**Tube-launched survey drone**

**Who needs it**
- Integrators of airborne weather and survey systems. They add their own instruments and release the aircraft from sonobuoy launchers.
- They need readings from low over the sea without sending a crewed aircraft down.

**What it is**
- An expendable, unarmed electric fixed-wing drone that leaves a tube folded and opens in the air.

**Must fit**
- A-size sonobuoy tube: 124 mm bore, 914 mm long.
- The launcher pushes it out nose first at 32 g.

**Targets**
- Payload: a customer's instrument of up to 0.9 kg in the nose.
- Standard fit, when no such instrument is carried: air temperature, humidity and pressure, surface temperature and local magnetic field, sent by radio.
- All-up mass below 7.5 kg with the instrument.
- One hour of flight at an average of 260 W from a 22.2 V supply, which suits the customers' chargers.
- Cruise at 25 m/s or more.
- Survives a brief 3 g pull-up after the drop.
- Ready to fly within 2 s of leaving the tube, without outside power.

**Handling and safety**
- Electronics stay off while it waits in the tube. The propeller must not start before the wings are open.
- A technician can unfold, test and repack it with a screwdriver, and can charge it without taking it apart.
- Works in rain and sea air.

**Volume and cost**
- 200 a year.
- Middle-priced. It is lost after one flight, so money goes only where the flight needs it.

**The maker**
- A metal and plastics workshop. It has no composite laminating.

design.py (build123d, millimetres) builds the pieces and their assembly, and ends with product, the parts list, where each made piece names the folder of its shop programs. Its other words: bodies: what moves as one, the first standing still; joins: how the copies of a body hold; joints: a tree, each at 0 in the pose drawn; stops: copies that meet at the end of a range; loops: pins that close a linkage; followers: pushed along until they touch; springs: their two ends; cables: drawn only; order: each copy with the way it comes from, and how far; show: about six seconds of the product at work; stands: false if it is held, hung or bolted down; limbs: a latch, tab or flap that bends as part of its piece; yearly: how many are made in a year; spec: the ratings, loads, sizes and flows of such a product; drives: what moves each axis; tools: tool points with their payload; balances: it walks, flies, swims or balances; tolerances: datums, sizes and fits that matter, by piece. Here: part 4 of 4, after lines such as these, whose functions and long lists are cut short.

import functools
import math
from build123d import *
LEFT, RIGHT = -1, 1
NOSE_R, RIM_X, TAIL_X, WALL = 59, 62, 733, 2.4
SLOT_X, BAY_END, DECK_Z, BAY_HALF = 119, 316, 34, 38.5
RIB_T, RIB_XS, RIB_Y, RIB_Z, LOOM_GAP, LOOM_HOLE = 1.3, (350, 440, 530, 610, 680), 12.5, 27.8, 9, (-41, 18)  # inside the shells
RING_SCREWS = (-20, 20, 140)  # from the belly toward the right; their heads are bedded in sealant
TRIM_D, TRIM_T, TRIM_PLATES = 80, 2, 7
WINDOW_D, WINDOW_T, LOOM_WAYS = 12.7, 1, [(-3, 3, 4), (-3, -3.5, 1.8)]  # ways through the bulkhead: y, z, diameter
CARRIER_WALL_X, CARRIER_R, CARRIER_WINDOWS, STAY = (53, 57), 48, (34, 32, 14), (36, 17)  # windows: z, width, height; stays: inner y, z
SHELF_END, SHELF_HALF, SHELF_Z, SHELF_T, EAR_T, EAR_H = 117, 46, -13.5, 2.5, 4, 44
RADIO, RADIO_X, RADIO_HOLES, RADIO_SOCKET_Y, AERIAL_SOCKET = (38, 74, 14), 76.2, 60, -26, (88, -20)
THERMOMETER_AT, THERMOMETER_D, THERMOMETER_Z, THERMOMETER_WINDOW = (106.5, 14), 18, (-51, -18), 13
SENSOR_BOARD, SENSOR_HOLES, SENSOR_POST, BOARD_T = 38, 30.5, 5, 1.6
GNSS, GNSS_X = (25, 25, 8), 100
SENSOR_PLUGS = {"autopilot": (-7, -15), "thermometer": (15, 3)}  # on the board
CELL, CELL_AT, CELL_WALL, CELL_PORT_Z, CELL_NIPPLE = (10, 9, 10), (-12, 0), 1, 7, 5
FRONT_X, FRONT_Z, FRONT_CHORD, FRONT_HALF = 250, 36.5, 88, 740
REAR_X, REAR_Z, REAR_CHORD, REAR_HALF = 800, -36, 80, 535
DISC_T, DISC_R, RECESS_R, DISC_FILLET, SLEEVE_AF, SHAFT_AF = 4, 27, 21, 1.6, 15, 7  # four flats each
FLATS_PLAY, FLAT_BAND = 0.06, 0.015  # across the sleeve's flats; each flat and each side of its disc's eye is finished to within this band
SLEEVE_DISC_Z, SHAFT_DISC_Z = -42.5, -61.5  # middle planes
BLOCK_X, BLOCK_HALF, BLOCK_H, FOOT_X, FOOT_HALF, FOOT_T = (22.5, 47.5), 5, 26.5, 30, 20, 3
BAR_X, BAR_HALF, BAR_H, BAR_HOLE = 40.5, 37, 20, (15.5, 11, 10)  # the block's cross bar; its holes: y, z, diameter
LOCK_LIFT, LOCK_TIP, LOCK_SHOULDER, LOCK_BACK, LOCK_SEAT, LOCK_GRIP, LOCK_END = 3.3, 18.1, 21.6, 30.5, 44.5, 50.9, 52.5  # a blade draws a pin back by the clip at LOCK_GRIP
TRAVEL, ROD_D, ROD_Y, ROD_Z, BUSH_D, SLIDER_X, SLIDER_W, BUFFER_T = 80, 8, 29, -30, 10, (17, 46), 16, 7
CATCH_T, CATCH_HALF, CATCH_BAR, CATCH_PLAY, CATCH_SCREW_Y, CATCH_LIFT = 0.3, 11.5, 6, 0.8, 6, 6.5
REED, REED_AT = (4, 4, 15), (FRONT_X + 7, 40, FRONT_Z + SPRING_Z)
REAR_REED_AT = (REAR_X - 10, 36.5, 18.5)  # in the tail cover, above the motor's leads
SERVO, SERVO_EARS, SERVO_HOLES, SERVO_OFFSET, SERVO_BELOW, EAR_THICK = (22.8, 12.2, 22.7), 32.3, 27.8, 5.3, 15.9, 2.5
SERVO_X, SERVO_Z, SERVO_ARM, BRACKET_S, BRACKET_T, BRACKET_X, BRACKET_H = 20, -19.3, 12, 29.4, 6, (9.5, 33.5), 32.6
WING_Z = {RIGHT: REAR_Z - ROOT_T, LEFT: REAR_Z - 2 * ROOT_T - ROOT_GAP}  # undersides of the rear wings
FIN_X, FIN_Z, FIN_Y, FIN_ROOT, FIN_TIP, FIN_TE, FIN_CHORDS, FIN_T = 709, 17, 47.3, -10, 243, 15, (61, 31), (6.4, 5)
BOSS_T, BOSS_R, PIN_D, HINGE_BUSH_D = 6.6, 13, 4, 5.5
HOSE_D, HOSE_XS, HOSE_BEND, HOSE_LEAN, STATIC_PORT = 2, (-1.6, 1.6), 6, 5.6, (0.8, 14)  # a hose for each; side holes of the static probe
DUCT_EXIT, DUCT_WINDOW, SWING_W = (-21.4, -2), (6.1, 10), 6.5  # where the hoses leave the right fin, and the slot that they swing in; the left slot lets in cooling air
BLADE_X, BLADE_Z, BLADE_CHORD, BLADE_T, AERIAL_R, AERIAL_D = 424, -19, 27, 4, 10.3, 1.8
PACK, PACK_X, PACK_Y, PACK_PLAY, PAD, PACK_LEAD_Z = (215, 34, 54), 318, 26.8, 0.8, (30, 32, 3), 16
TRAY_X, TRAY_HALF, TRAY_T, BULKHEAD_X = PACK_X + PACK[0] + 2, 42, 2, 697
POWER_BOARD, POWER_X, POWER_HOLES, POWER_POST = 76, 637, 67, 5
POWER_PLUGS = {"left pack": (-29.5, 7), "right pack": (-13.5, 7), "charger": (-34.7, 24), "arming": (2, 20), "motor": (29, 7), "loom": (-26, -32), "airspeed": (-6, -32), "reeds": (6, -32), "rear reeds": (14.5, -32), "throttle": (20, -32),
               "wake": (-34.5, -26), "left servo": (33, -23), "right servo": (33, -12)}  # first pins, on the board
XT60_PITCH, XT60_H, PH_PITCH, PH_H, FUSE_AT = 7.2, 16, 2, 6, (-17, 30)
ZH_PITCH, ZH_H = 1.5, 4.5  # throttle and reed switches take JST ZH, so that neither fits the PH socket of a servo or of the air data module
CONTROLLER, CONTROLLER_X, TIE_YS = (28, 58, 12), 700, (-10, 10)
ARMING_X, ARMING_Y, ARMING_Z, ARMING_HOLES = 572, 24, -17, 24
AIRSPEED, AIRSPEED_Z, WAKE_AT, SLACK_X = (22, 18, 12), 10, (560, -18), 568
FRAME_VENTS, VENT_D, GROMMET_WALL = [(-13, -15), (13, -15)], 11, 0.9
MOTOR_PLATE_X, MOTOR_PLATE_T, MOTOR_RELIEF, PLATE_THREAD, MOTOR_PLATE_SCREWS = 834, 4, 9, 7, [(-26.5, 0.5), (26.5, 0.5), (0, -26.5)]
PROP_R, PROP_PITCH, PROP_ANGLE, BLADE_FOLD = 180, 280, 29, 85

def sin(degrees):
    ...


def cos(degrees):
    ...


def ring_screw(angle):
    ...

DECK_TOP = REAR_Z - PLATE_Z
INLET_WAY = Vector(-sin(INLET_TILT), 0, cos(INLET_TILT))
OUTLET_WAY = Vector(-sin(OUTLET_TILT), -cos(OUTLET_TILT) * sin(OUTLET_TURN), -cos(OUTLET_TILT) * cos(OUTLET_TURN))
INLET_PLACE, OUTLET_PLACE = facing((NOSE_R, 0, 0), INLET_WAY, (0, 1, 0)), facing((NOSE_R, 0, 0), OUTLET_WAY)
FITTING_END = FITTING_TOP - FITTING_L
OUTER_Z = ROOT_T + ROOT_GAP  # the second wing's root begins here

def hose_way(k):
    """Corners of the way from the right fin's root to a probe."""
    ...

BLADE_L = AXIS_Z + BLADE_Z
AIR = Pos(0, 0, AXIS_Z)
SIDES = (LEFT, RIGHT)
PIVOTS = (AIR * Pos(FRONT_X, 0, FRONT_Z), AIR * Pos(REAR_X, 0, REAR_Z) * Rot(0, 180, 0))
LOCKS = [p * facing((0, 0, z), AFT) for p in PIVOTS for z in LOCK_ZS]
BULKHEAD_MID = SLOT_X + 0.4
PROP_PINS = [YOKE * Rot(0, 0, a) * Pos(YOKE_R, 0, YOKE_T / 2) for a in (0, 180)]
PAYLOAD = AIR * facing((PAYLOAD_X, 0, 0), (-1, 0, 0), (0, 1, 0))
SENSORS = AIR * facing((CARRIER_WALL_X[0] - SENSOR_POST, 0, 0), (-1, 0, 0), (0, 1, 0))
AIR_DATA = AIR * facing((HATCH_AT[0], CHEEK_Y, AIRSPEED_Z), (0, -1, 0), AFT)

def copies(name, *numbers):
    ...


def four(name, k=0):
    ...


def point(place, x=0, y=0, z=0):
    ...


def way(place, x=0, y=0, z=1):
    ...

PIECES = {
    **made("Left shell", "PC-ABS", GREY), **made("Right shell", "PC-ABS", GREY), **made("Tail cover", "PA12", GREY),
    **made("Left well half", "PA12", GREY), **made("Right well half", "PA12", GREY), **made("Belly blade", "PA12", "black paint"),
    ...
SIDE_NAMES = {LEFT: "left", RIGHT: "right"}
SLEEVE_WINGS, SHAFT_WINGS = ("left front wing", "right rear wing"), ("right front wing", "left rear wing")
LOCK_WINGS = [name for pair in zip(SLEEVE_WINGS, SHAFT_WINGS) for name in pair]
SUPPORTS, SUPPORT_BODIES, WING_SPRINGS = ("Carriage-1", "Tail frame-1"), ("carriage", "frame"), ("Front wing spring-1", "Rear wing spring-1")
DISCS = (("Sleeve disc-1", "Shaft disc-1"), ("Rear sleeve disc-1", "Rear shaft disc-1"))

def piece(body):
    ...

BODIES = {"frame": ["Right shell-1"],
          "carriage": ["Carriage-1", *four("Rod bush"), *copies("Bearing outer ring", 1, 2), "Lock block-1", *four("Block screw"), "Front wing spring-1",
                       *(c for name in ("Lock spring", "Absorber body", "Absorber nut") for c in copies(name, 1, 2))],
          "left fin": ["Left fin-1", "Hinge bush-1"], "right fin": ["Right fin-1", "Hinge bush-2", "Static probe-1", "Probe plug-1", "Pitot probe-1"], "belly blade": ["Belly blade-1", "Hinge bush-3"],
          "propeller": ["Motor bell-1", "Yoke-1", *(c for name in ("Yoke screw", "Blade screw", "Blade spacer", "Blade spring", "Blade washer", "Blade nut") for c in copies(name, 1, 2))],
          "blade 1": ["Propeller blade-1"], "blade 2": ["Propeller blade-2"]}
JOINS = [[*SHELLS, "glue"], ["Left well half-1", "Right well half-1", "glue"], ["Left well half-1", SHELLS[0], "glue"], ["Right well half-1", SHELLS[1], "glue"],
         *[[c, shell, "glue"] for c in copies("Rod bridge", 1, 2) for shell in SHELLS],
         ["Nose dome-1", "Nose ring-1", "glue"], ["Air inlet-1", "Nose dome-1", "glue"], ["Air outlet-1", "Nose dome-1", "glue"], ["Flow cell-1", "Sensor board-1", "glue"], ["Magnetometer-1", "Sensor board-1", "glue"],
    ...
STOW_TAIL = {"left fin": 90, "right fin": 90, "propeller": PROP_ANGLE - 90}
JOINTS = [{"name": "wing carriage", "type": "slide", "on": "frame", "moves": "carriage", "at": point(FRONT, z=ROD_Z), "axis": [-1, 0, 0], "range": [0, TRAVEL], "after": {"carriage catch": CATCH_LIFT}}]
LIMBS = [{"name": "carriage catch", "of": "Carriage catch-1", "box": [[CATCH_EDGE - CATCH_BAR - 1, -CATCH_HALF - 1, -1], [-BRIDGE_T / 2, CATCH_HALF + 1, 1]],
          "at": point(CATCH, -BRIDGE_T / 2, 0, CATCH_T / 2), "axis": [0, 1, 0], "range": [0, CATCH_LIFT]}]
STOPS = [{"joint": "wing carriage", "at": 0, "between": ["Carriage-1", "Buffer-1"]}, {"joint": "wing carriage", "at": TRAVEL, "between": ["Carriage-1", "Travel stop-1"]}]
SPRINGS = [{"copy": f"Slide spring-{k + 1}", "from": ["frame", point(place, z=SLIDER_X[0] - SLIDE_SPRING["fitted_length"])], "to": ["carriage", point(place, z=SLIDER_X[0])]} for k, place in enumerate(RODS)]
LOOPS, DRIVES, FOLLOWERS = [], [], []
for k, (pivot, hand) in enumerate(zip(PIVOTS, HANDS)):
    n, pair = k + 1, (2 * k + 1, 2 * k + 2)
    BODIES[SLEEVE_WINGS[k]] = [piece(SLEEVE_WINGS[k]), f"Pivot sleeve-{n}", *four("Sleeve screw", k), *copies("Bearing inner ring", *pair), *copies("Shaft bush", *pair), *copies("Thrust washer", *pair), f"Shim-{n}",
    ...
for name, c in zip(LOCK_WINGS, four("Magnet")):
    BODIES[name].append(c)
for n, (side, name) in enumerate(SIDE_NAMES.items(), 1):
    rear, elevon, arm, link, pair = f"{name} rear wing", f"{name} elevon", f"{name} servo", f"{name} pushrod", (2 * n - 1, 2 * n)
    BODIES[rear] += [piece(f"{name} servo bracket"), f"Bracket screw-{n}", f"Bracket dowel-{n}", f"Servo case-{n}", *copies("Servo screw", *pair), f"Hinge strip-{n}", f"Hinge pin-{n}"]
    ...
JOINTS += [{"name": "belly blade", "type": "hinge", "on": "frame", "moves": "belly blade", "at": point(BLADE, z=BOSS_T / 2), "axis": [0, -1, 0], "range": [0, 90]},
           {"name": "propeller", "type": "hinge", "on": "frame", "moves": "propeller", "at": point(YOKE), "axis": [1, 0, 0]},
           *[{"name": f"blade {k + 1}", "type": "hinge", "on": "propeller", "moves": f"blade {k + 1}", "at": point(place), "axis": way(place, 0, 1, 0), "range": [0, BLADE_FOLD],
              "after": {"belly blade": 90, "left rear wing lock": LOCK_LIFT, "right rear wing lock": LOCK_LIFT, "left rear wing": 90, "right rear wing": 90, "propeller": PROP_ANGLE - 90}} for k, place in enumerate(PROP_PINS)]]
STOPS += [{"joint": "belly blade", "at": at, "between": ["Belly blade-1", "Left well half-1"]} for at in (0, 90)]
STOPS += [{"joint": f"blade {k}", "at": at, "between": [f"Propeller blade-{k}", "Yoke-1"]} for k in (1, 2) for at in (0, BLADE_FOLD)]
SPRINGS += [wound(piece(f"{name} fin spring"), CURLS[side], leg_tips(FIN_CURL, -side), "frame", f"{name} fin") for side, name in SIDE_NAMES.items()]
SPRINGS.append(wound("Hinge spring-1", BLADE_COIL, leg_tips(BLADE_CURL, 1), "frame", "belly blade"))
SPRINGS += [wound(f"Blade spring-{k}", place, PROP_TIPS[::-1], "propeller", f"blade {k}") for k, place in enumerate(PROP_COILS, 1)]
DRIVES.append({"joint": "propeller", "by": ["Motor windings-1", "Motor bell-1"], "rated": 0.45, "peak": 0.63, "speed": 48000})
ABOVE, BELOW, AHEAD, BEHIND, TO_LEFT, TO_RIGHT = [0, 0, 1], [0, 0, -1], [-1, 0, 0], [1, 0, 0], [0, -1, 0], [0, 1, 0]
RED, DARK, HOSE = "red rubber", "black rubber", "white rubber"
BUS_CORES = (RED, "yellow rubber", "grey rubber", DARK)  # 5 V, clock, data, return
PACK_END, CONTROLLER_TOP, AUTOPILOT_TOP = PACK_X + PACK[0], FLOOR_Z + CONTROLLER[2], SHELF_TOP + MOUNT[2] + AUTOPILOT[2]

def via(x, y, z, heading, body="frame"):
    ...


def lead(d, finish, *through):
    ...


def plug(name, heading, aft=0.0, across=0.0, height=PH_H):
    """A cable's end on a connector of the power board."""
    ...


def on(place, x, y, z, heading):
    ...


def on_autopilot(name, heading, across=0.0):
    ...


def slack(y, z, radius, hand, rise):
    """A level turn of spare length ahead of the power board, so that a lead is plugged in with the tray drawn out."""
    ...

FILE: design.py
def power_leads(pole, finish):
    """One pole of both packs, of the arming loop and of the controller."""
    step = pole * XT60_PITCH
    return [*[lead(3.5, finish, via(PACK_END, y, PACK_LEAD_Z, BEHIND), via(TRAY_X + 8, y, PACK_LEAD_Z, BEHIND), *slack(y, z, abs(y) - 7, -side, 4 * side),
                   via(POWER_X + POWER_PLUGS[f"{name} pack"][0] - 13, 7 + step + 5 * side, z + 4 * side, (1, -0.5 * side, 0)), plug(f"{name} pack", BELOW, 0, step, XT60_H))
              for (side, name), z in zip(SIDE_NAMES.items(), (14, 19)) for y in [side * PACK_Y + step - XT60_PITCH / 2]],
            lead(3.5, RED, plug("arming", ABOVE, step, 0, XT60_H), via(624, 24 + 4 * pole, 14, (-4, 1, 0)), via(592, 22 + 4 * pole, 9, (-3, -0.7, -0.3)), via(ARMING_X + 3.6 - step, ARMING_Y - 7.5, ARMING_Z + 4.25, BELOW)),
            lead(3.5, finish, plug("motor", ABOVE, 0, step, XT60_H), via(679, 11.5 + step, 10, (3, 1, 0)), via(CONTROLLER_X - 8, 16 + step, CONTROLLER_TOP, BELOW))]


def motor_lead(k, d, finish):
    """Through the lock block's cross bar, under a shock absorber and round the rear pivot."""
    y, z = BAR_HOLE[0] + 2.3 * cos(90 * k + 180), DECK_TOP + BAR_HOLE[1] + 2.3 * sin(90 * k + 180)
    beside, height, end_z = 29.5 + 3 * min(k, 2), DECK_TOP + (3.5 if k < 3 else 6.2), 6 + 2.9 * k
    return lead(d, finish, via(CONTROLLER_X + 8, 14.5 + 3.5 * k, CONTROLLER_TOP, ABOVE), via(734, y + 1, z - 2, (3, -0.2, 0.6)), via(REAR_X - BLOCK_X[1] - 2, y, z, BEHIND), via(REAR_X - BAR_X + 1, y, z, BEHIND),
                via(779, beside - 7, height + 0.5, (1, 0.8, -0.2)), via(REAR_X, beside, height, BEHIND), via(830, 28, end_z, (1, -0.05, 0)), via(MOTOR_PLATE_X + MOTOR_PLATE_T + 2.5, math.sqrt(20 ** 2 - end_z ** 2), end_z, TO_LEFT))


def servo_lead(side, name):
    """Under the deck, round the barrel and through a vent; it bows out as the wing folds."""
    wing, (y, z) = f"{name} rear wing", FRAME_VENTS[SIDES.index(side)]
    return lead(1.3, "orange rubber", via(REAR_X + SERVO_X, side * 14, SERVO_Z + SERVO[0] / 2, (-0.4, 0.3 * side, 1), wing), via(REAR_X + 10, side * 19.5, -4.3, (-1, 0.2 * side, 0), wing),
                via(REAR_X - 21, side * 9, -4.5, (-1, -0.7 * side, 0)), via(760, side * 6.5, -8, (-1, 0, -0.3)), via(TAIL_X + 8, y, z + 2, AHEAD), via(TAIL_X - 10, y, z + 2, AHEAD),
                via(708, side * 5.5 - 15.5, -3, (-1, -0.3 - 0.3 * side, 0.2)), via(682, side * 5.5 - 15.5, -2, AHEAD), plug(f"{name} servo", BELOW, 0, PH_PITCH))


def fin_hose(k):
    """From a probe down the right fin, through the body's side, and with length to spare to the module on the hatch."""
    (x0, z0), (x1, z1), (x2, _) = hose_way(k)
    mid, down = FIN_Y + BOSS_T / 2, (x0 - x1, 0, z0 - z1)
    in_fin = lambda x, y, z, heading: via(FIN_X + x, y, FIN_Z + z, heading, "right fin")
    return lead(HOSE_D, HOSE, in_fin(x2 - 3, mid, z1, BEHIND), in_fin(x1 - HOSE_BEND - 0.6, mid, z1, BEHIND), in_fin(x1 - 0.6, mid, z1 - HOSE_BEND - 0.5, down), in_fin(x0 + 0.3, mid, z0 + 3, down), in_fin(x0, mid - 7, DUCT_EXIT[1], TO_LEFT),
                via(680, 14, 22 + 2.5 * k, (-0.5, -1, 0)), via(655, -6 - 2.5 * k, 24, AHEAD), on(AIR_DATA, 7 - 5 * k, 4, AIRSPEED[2], TO_RIGHT))


def trunk(y, z, low):
    """Aft between the packs."""
    return [via(BAY_END, y, low, (1, 0.15, 0.2)), via(380, y, z, BEHIND), via(PACK_END, y, z, BEHIND)]


def through_bay(k, y, z):
    """Aft through the grommet and along the left shell, to which it is bonded, under the carriage."""
    way_y, way_z, _ = LOOM_WAYS[k]
    return [*[via(BULKHEAD_MID + dx, way_y, LOOM_HOLE[0] + way_z, BEHIND) for dx in (-4, 8)], via(175, y + 4, z - 7, (1, -0.2, 0.15)), via(215, y, z, BEHIND), via(272, y, z, BEHIND)]


def reed_lead(side):
    x, y, z = REED_AT
    top, lane = z + REED[2] / 2, 4 + 1.5 * side
    return lead(1.5, "yellow rubber", via(x, side * y, top, ABOVE), via(x + 9, side * 41, top + 4.5, BEHIND), via(300, side * 41, top, BEHIND), via(310, side * 30, top, (0, -side, 0)), via(310, lane + 8 * side, top, (0, -side, 0)),
                via(BAY_END + 2, lane, top, BEHIND), via(380, lane, 3, BEHIND), via(PACK_END, lane, 3, BEHIND), *slack(lane, 1, 15 - side, 1, 2.5), via(622, -14, 4, (2, -1, 0)), plug("reeds", BELOW, (1.5 + side) * ZH_PITCH, 0, ZH_H))


def rear_reed_way(side, z, heading):
    """Between a rear reed switch and the room ahead of the lock block, past the end of its cross bar."""
    x, y, _ = REAR_REED_AT
    return [via(a, side * b, z, heading) for a, b in ((x - REED[0] / 2, y + 0.5), (770, 39.3), (755, 40.2))]


# Supply rails
#   22.2 V, 30 A: two 6S packs in parallel, charged at an XT30 socket -> 40 A fuse -> arming plug, which cuts every drive -> transistor switch on the power board -> motor controller -> three phase leads and a Hall lead -> motor.
#      The controller limits the current to 28 A, and with no throttle signal it holds the rotor where it was stowed, level, while the front wings pass.
#   8 V, 3 A: step-down converter on the power board, behind a 5 A fuse -> both elevon servos (1.5 A each, driver and position sensor inside) by their three-core leads
#   5 V, 2 A: second converter -> the controller's enable input, the air data module, and the loom -> autopilot -> radio, navigation antenna, sensor board (3.3 V regulator, magnetometer) and infrared thermometer
# Signals: the loom brings the pulses for servos and throttle and takes back I2C and the pack voltage. Four reed switches lie in series in the throttle line, so the motor starts only with the carriage aft
# and all four wings within about 10 degrees of their locks. A magnet clipped to the outside of the launch tube shuts the wake switch, which keeps both converters and the transistor switch off until it is taken away before launch.
CABLES = [
    *power_leads(0, DARK), *power_leads(1, RED), *[motor_lead(k, 2.8, DARK) for k in range(3)], motor_lead(3, 2, "grey rubber"),
    *[servo_lead(side, name) for side, name in SIDE_NAMES.items()], *[reed_lead(side) for side in SIDES],
    # the rear reed switches: from the board to the left one, and under the cover's roof to the right one
    lead(1.5, "yellow rubber", *rear_reed_way(LEFT, 15, AHEAD), via(728, -30, 17, AHEAD), via(672, -31, 8, AHEAD), plug("rear reeds", BELOW, ZH_PITCH / 2, 0, ZH_H)),
    lead(1.5, "yellow rubber", *rear_reed_way(LEFT, 20, AHEAD), via(741, -25, 27, TO_RIGHT), via(741, 25, 27, TO_RIGHT), *rear_reed_way(RIGHT, 20, BEHIND)[::-1]),
    lead(1.3, "orange rubber", plug("throttle", ABOVE, ZH_PITCH, 0, ZH_H), via(675, -28, 0, (4, 1, 0)), via(CONTROLLER_X - 8, -24, CONTROLLER_TOP, BELOW)),
    lead(1.5, "yellow rubber", via(WAKE_AT[0] + REED[2], 2 + REED[1] / 2 - TRAY_HALF, WAKE_AT[1], BEHIND), via(592, -29, -5, (1, 0.3, 0.4)), plug("wake", BELOW, 0, PH_PITCH / 2)),
    *[lead(1, finish, plug("airspeed", ABOVE, k * PH_PITCH), via(642 + 2 * k, -24, 12, (1, 0.6, 0.3)), via(647 + 2 * k, 2, 16, (-0.6, 1, 0)), on(AIR_DATA, 1.5 * k - 8, 4, AIRSPEED[2], TO_RIGHT))
      for k, finish in enumerate(BUS_CORES)],
    # the loom and the aerial's lead have spare length in the nose too, and are plugged in with the nose drawn out
    lead(4, "grey rubber", on_autopilot("loom", ABOVE), via(108, 10, 34, TO_LEFT), via(108, -32, 32, (0, -1, -0.4)), via(109, -51.5, -2, BELOW), via(105, -39, -33, (-0.1, 0.9, -0.6)), via(103, -15, -38, TO_RIGHT),
         *through_bay(0, -38.5, -26.3), via(303, -17, -26.5, (1, 0.9, 0)), *trunk(-4, 8, -24), *slack(-4, 7, 18, -1, -4.5), via(600, -20, 4, (2, -1, 0)), plug("loom", BELOW, 3.5 * PH_PITCH)),
    lead(AERIAL_D, "brown rubber", via(*AERIAL_SOCKET, SHELF_Z - RADIO[2] + 2, BELOW), via(78, -24, -36, AHEAD), via(64, -14, -39, TO_RIGHT), via(84, -3, -44, BEHIND),
         *through_bay(1, -42, -25.5), via(306, -19, -23, (1, 1.2, 0)), via(BAY_END, 0, -20, (1, 0.3, 0.1)), via(380, 0, -1, (1, 0, 0.3)), via(415, 0, 6, BEHIND),
         *[via(BLADE_X + x, y, BLADE_Z + z, heading, "belly blade") for x, y, z, heading in ((AERIAL_R, -1.8, 12, BELOW), (AERIAL_R, -1.8, 0, BELOW), (AERIAL_R * cos(55), -1.4, -AERIAL_R * sin(55), (-sin(55), 0, -cos(55))),
                                                                                            (1.8, -0.1, 0.2 - AERIAL_R, (-1, 0.1, -0.2)), (0, 0, -AERIAL_R - 2.5, BELOW), (0, 0, 6 - BLADE_L, BELOW))]),
    # air hoses: static and pitot to the air data module; from the dome's inlet through the flow cell to its outlet
    fin_hose(0), fin_hose(1),
    lead(4, HOSE, on(AIR * INLET_PLACE, 0, 0, FITTING_END, list(-INLET_WAY)), via(43, 20, 32, (-0.1, 1, -0.1)), via(40, 40, 14, BELOW), on(SENSORS, CELL_AT[0] + CELL[0] / 2 + CELL_NIPPLE, 0, BOARD_T + CELL_PORT_Z, TO_LEFT)),
    lead(4, HOSE, on(SENSORS, CELL_AT[0] - CELL[0] / 2 - CELL_NIPPLE, 0, BOARD_T + CELL_PORT_Z, TO_LEFT), via(40, -40, -13, BELOW), via(42, -27, -29, TO_RIGHT), via(45.5, -15, -27, (0.5, 0.3, -0.3)),
         on(AIR * OUTLET_PLACE, 0, 0, FITTING_END, list(OUTLET_WAY))),
    *[lead(1, finish, on(SENSORS, SENSOR_PLUGS["autopilot"][0] + dy, SENSOR_PLUGS["autopilot"][1] - 3, BOARD_T + 2, ABOVE), via(sum(CARRIER_WALL_X) / 2, dy - 7, CARRIER_WINDOWS[0], BEHIND), on_autopilot("sensors", BELOW, dy))
      for dy, finish in zip((-1.5, -0.5, 0.5, 1.5), BUS_CORES)],
    lead(2.5, "grey rubber", via(RADIO_X + RADIO[0] / 2 - 2, RADIO_SOCKET_Y, SHELF_Z - RADIO[2] / 2, BEHIND), via(103, -37, -20, TO_LEFT), via(101, -51, -4, ABOVE), via(100, -38, 24, TO_RIGHT), on_autopilot("radio", BELOW)),
    lead(1.5, "grey rubber", via(THERMOMETER_AT[0], THERMOMETER_AT[1] + 3, THERMOMETER_Z[1], (0, 1, 0.8)), via(THERMOMETER_AT[0], 27, -17, (0, 1, -0.4)), via(99, 31, -31, (-1, -0.3, -0.4)), via(70, 12, -35, (-1, -0.3, 0)),
         via(sum(CARRIER_WALL_X) / 2, 9, -CARRIER_WINDOWS[0], AHEAD), via(48, 24, -31, (0, 1, 0.3)), via(47, 35, -12, ABOVE), on(SENSORS, SENSOR_PLUGS["thermometer"][0] + 3, SENSOR_PLUGS["thermometer"][1], BOARD_T + 2, TO_LEFT)),
    lead(1.2, DARK, via(GNSS_X - GNSS[0] / 2, 6, AUTOPILOT_TOP + 5, AHEAD), via(78, 6, AUTOPILOT_TOP, BELOW)),
]


def put(names, side=None, travel=20):
    return {"put": [names] if isinstance(names, str) else names, **({"from": list(side), "travel": travel} if side else {})}


def group(name, steps, side, travel):
    return [{"group": name, "steps": steps}, put("@" + name, side, travel)]


def servo_steps(side):
    """The servo in its bracket goes onto the wing's root, with the horn on its pin; then elevon, hinge strip and rod."""
    n, name, out, inward = SIDES.index(side) + 1, SIDE_NAMES[side], [0, side, 0], [0, -side, 0]
    return [*group(f"{name} servo", [put(piece(f"{name} servo bracket")), put(f"Hinge pin-{n}", out), put(f"Elevon horn-{n}", out), put([f"Servo case-{n}", f"Servo output-{n}"], inward),
                                     put(copies("Servo screw", 2 * n - 1, 2 * n), inward, 25), put(f"Servo arm-{n}", out), put(f"Arm screw-{n}", out)], ABOVE, 70),
            put(f"Bracket screw-{n}", BELOW), {"put": [piece(f"{name} elevon")], "path": [[0, 5 * side, 0], [30, 0, 0]]}, put(f"Hinge strip-{n}", ABOVE),
            put(piece(f"{name} pushrod"), out), *[{"put": [c], "path": [[0, -side * 2.4, 0], [20, 0, 0]]} for c in copies("Rod keeper", 2 * n - 1, 2 * n)]]


def pivot_steps(k):
    """Bearings into the support, the two wings through them, then discs, spring and lock from the far side."""
    n, pair, near, far, aft = k + 1, (2 * k + 1, 2 * k + 2), way(PIVOTS[k]), way(PIVOTS[k], z=-1), way(PIVOTS[k], 1, 0, 0)
    ahead = [-v for v in aft]
    wings = [put(f"Pivot sleeve-{n}"), put(f"Shaft bush-{pair[0]}", near), put(f"Shaft bush-{pair[1]}", far), put(piece(SLEEVE_WINGS[k]), near), put(four("Sleeve screw", k), far, 55), put(f"Thrust washer-{pair[0]}", near),
             *group(SHAFT_WINGS[k], [put(f"Pivot shaft-{n}"), put(piece(SHAFT_WINGS[k]), far, 85), put(four("Shaft screw", k), near)], near, 90)]
    if k:
        wings += [put(copies("Bracket dowel", 1, 2), BELOW), *servo_steps(RIGHT), *servo_steps(LEFT)]
    return [*[put([f"Bearing outer ring-{j}", f"Bearing inner ring-{j}"], side, 15) for j, side in zip(pair, (near, far))],
            *group(f"wing pair {n}", wings, near, 90), put(f"Shim-{n}", far, 30),
            *group(f"sleeve disc {n}", [put(DISCS[k][0]), put(f"Spring dowel-{n}", far), put(f"Magnet-{pair[0]}", far)], far, 30), put(f"Thrust washer-{pair[1]}", far, 30), put(WING_SPRINGS[k], far, 30),
            *group(f"shaft disc {n}", [put(DISCS[k][1]), put(f"Magnet-{pair[1]}", near)], far, 25), put(f"End washer-{n}", far), put(f"End screw-{n}", far),
            {"group": f"lock {n}", "steps": [put(f"Lock block-{n}"), put(copies("Lock spring", *pair), ahead, 30), put(copies("Lock pin", *pair), ahead, 40),
                                            *[put([f"Lock clip-{j}", f"Release clip-{j}"], way(LOCKS[j - 1], -1, 0, 0), 8) for j in pair],
                                            *[put([f"Absorber body-{j}", f"Absorber rod-{j}"], aft, 45) for j in pair], put(copies("Absorber nut", *pair), aft), *([put("Motor lead grommet-1", aft)] if k else [])]},
            {"put": [f"@lock {n}"], "path": [[6 * v for v in aft], [35 * v for v in far]]}, put(four("Block screw", k), far, 35)]


def fin_steps(side):
    n, name, out = SIDES.index(side) + 1, SIDE_NAMES[side], [0, side, 0]
    probes = [put(["Static probe-1", "Pitot probe-1"], AHEAD, 50), put("Probe plug-1", AHEAD)] if side == RIGHT else []
    return [put(piece(f"{name} fin spring"), out), *group(f"{name} fin", [put(piece(f"{name} fin")), put(f"Hinge bush-{n}", out), *probes], out, 20),
            *group(f"{name} fin bracket", [put(piece(f"{name} fin bracket")), put(f"Fin pin-{n}", out, 25)], out, 25), put(copies("Fin screw", 2 * n - 1, 2 * n), out)]


def blade_steps(k):
    place = PROP_PINS[k - 1]
    return [put(f"Propeller blade-{k}", way(place, 1, 0, 0)), put(f"Blade screw-{k}", way(place, 0, 1, 0), 35), *[put(f"Blade {name}-{k}", way(place, 0, -1, 0), 25) for name in ("spacer", "spring", "washer", "nut")]]


ORDER = [
    put("Right shell-1"), put("Reed switch-2", TO_LEFT, 50), put("Battery pad-2", TO_LEFT, 50), put("Infrared window-1", BELOW, 10), put("Loom grommet-1", TO_LEFT, 30),
    *group("blade well", [put("Right well half-1"), put("Blade pin-1", [0, -1, 0]), put("Hinge spring-1", [0, -1, 0]), *group("belly blade", [put("Belly blade-1"), put("Hinge bush-3", [0, -1, 0])], [0, -1, 0], 20),
                          put("Left well half-1", [0, -1, 0])], TO_LEFT, 30),
    *group("front wings", [put("Carriage-1"), put(copies("Rod bush", 1, 3), AHEAD, 45), put(copies("Rod bush", 2, 4), BEHIND), *pivot_steps(0), put(copies("Guide rod", 1, 2), AHEAD, 200),
                           put(copies("Buffer", 1, 2), BEHIND), put("Rod bridge-2", BEHIND), put("Carriage catch-1", ABOVE, 10), put(copies("Catch screw", 1, 2), ABOVE, 40),
                           put(copies("Slide spring", 1, 2), AHEAD, 145),
                           *group("front bridge", [put("Rod bridge-1"), put("Travel stop-1", BEHIND), put("Stowing pin-1", BELOW)], AHEAD, 20), put(four("Rod set screw"), ABOVE, 40)], TO_LEFT, FRONT_HALF + 20),
    *group("left shell", [put("Left shell-1"), put("Battery pad-1", TO_RIGHT, 50), put("Reed switch-1", TO_RIGHT, 50)], TO_LEFT, FRONT_HALF + 20),
    *group("nose", [put("Nose ring-1"), put("Nose seal-1", BEHIND), *group("dome", [put("Nose dome-1"), put("Air inlet-1", list(INLET_WAY)), put("Air outlet-1", list(OUTLET_WAY))], AHEAD, 20),
                    *group("avionics", [put("Sensor carrier-1"), put(four("Payload insert"), AHEAD), put("Radio-1", BELOW, 40), put(copies("Radio screw", 1, 2), ABOVE, 60),
                                        *group("weather sensors", [put("Sensor board-1"), put("Flow cell-1", AHEAD), put("Magnetometer-1", AHEAD)], AHEAD, 30), put(four("Sensor board screw"), AHEAD, 30),
                                        *[put(f"Trim weight-{k + 1}", AHEAD) for k in range(TRIM_PLATES)], put(four("Payload screw"), AHEAD, 25),
                                        put("Infrared thermometer-1", BELOW), put("Autopilot mount-1", BEHIND, 70), put("Autopilot-1", BEHIND, 70), put("Navigation antenna-1", ABOVE)], BEHIND, 70),
                    put(four("Carrier screw"), BEHIND, 50)], AHEAD, 70),
    *[put(f"Nose screw-{k}", way(ring_screw(a))) for k, a in enumerate(RING_SCREWS, 1)],
    put(copies("Battery pack", 1, 2), BEHIND, 430),
    # the tail is built, wired and tried on the bench; the leads from ahead are plugged in as it slides home
    *group("tail", [put("Equipment tray-1"), put(four("Board insert"), ABOVE, 60), put(four("Frame insert"), BEHIND), put(copies("Fin insert", 1, 2), [0, -1, 0]), put([*copies("Fin insert", 3, 4), *copies("Hatch insert", 1, 2)], [0, 1, 0]),
                    put(copies("Battery pad", 3, 4), AHEAD), {"put": ["Motor controller-1"], "path": [[0, 0, 12], [-25, 0, 0], [0, 0, 60]]}, {"put": copies("Cable tie", 1, 2), "in_place": "tied"},
                    put("Power board-1", ABOVE, 60), put(four("Board screw"), ABOVE, 60), {"put": ["Wake switch-1"], "path": [[0, 8, 0], [0, 0, 60]]}, put("Arming socket-1", [0, 1, 0], 30), put(copies("Socket screw", 1, 2), [0, 1, 0]),
                    *group("rear wings", [put("Tail frame-1"), put(copies("Servo lead grommet", 1, 2), BEHIND, 8), *pivot_steps(1)], BEHIND, 20), put(four("Frame screw"), BEHIND, 15),
                    *group("motor", [put("Motor plate-1"), put(["Motor base-1", "Motor windings-1", "Motor bell-1"], BEHIND), put(four("Motor screw"), AHEAD)], BEHIND, 30), put(copies("Plate screw", 1, 2, 3), BEHIND, 55)], BEHIND, 205),
    *group("tail cover", [put("Tail cover-1"), put(copies("Cover insert", 1, 2), BELOW), *[{"put": [f"Reed switch-{k}"], "path": [[0, inward, 0], [0, 0, -45]]} for k, inward in ((3, 8), (4, -8))]], ABOVE, 45), put(copies("Cover screw", 1, 2), BELOW, 55),
    *fin_steps(LEFT), *fin_steps(RIGHT),
    *group("propeller", [put("Yoke-1"), *blade_steps(1), *blade_steps(2)], BEHIND, 30),
    put(copies("Yoke screw", 1, 2), BEHIND), *group("hatch", [put("Hatch-1"), put("Airspeed sensor-1", TO_LEFT)], TO_RIGHT, 20), put(copies("Hatch screw", 1, 2), TO_RIGHT), put("Arming plug-1", [0, 1, 0], 30),
]

UNLOCKED, FRONT_WINGS, REAR_WINGS, BLADES = {f"{name} lock": LOCK_LIFT for name in LOCK_WINGS}, LOCK_WINGS[:2], LOCK_WINGS[2:], ("blade 1", "blade 2")
SHOW = [
    {"move": {**UNLOCKED, **STOW_TAIL, "belly blade": 90, "carriage catch": CATCH_LIFT}, "seconds": 0.6}, {"move": {**dict.fromkeys(FRONT_WINGS, 78), **dict.fromkeys(REAR_WINGS, 90)}, "seconds": 0.8},
    {"move": {"wing carriage": TRAVEL, **dict.fromkeys(BLADES, BLADE_FOLD)}, "seconds": 0.6}, {"move": dict.fromkeys(FRONT_WINGS, 90), "seconds": 0.4},
    {"move": {**dict.fromkeys(FRONT_WINGS, 78), **dict.fromkeys(BLADES, 0)}, "seconds": 0.3}, {"move": {"wing carriage": 0, **dict.fromkeys(LOCK_WINGS, 60)}, "seconds": 0.3},
    {"move": dict.fromkeys([*LOCK_WINGS, "left fin", "right fin", "belly blade", "carriage catch"], 0), "seconds": 0.6}, {"move": dict.fromkeys(UNLOCKED, 0), "seconds": 0.2},
    {"move": {"propeller": 720, "left elevon": -20, "right elevon": -20}, "seconds": 0.7, "steady": True}, {"move": {"propeller": 1440, "left elevon": 20, "right elevon": -20}, "seconds": 0.7, "steady": True},
    {"move": {"propeller": 2160, "left elevon": -20, "right elevon": 20}, "seconds": 0.7, "steady": True}, {"move": {"propeller": 2880, "left elevon": 0, "right elevon": 0}, "seconds": 0.7, "steady": True},
]

# Lift in a brief 3 g pull-up, seven tenths of it on the front wings; the torque with which each wing's shock absorber stops it; and the packs at the 32 g of a launch
LOADS = [*[{"on": piece(f"{name} {pair} wing"), "newtons": lift, "way": ABOVE, "at": point(AIR, x, side * half / 2, z)}
           for side, name in SIDE_NAMES.items() for pair, lift, x, half, z in (("front", 65, FRONT_X, FRONT_HALF, FRONT_Z + (side == RIGHT) * OUTER_Z), ("rear", 29, REAR_X, REAR_HALF, WING_Z[side]))],
         *[{"joint": name, "newton_metres": 18 if "front" in name else 10} for name in LOCK_WINGS],
         *[{"on": "Equipment tray-1", "newtons": 210, "way": BEHIND, "at": point(AIR, TRAY_X, side * PACK_Y, -8)} for side in SIDES]]


def flat_bands(across, z):
    return {"features": [{"at": [round(across / 2 * cos(a), 3), round(across / 2 * sin(a), 3), z], "place": FLAT_BAND} for a in range(0, 360, 90)]}


TOLERANCES = {"Pivot sleeve": flat_bands(SLEEVE_AF - FLATS_PLAY, SLEEVE_DISC_Z), "Sleeve disc": flat_bands(SLEEVE_AF, 0), "Rear sleeve disc": flat_bands(SLEEVE_AF, 0)}

product = {
    "name": "Tube-launched tandem-wing UAV", "yearly": 200, "pieces": PIECES, "bodies": BODIES, "joins": JOINS, "joints": JOINTS, "stops": STOPS, "loops": LOOPS, "springs": SPRINGS, "limbs": LIMBS, "followers": FOLLOWERS,
    "drives": DRIVES, "cables": CABLES, "order": ORDER, "show": SHOW, "tolerances": TOLERANCES, "balances": True, "stands": False,
    "tools": [{"on": "Sensor carrier-1", "at": point(PAYLOAD), "payload_kg": 0.9}],  # carried on the four pillars in the dome, in place of the trim weights and the weather sensors
    "spec": {"size": [882, 2 * FRONT_HALF, None], "grams": 5900, "volts": 22.2, "watts": 260, "run_hours": 1, "loads": LOADS},
}
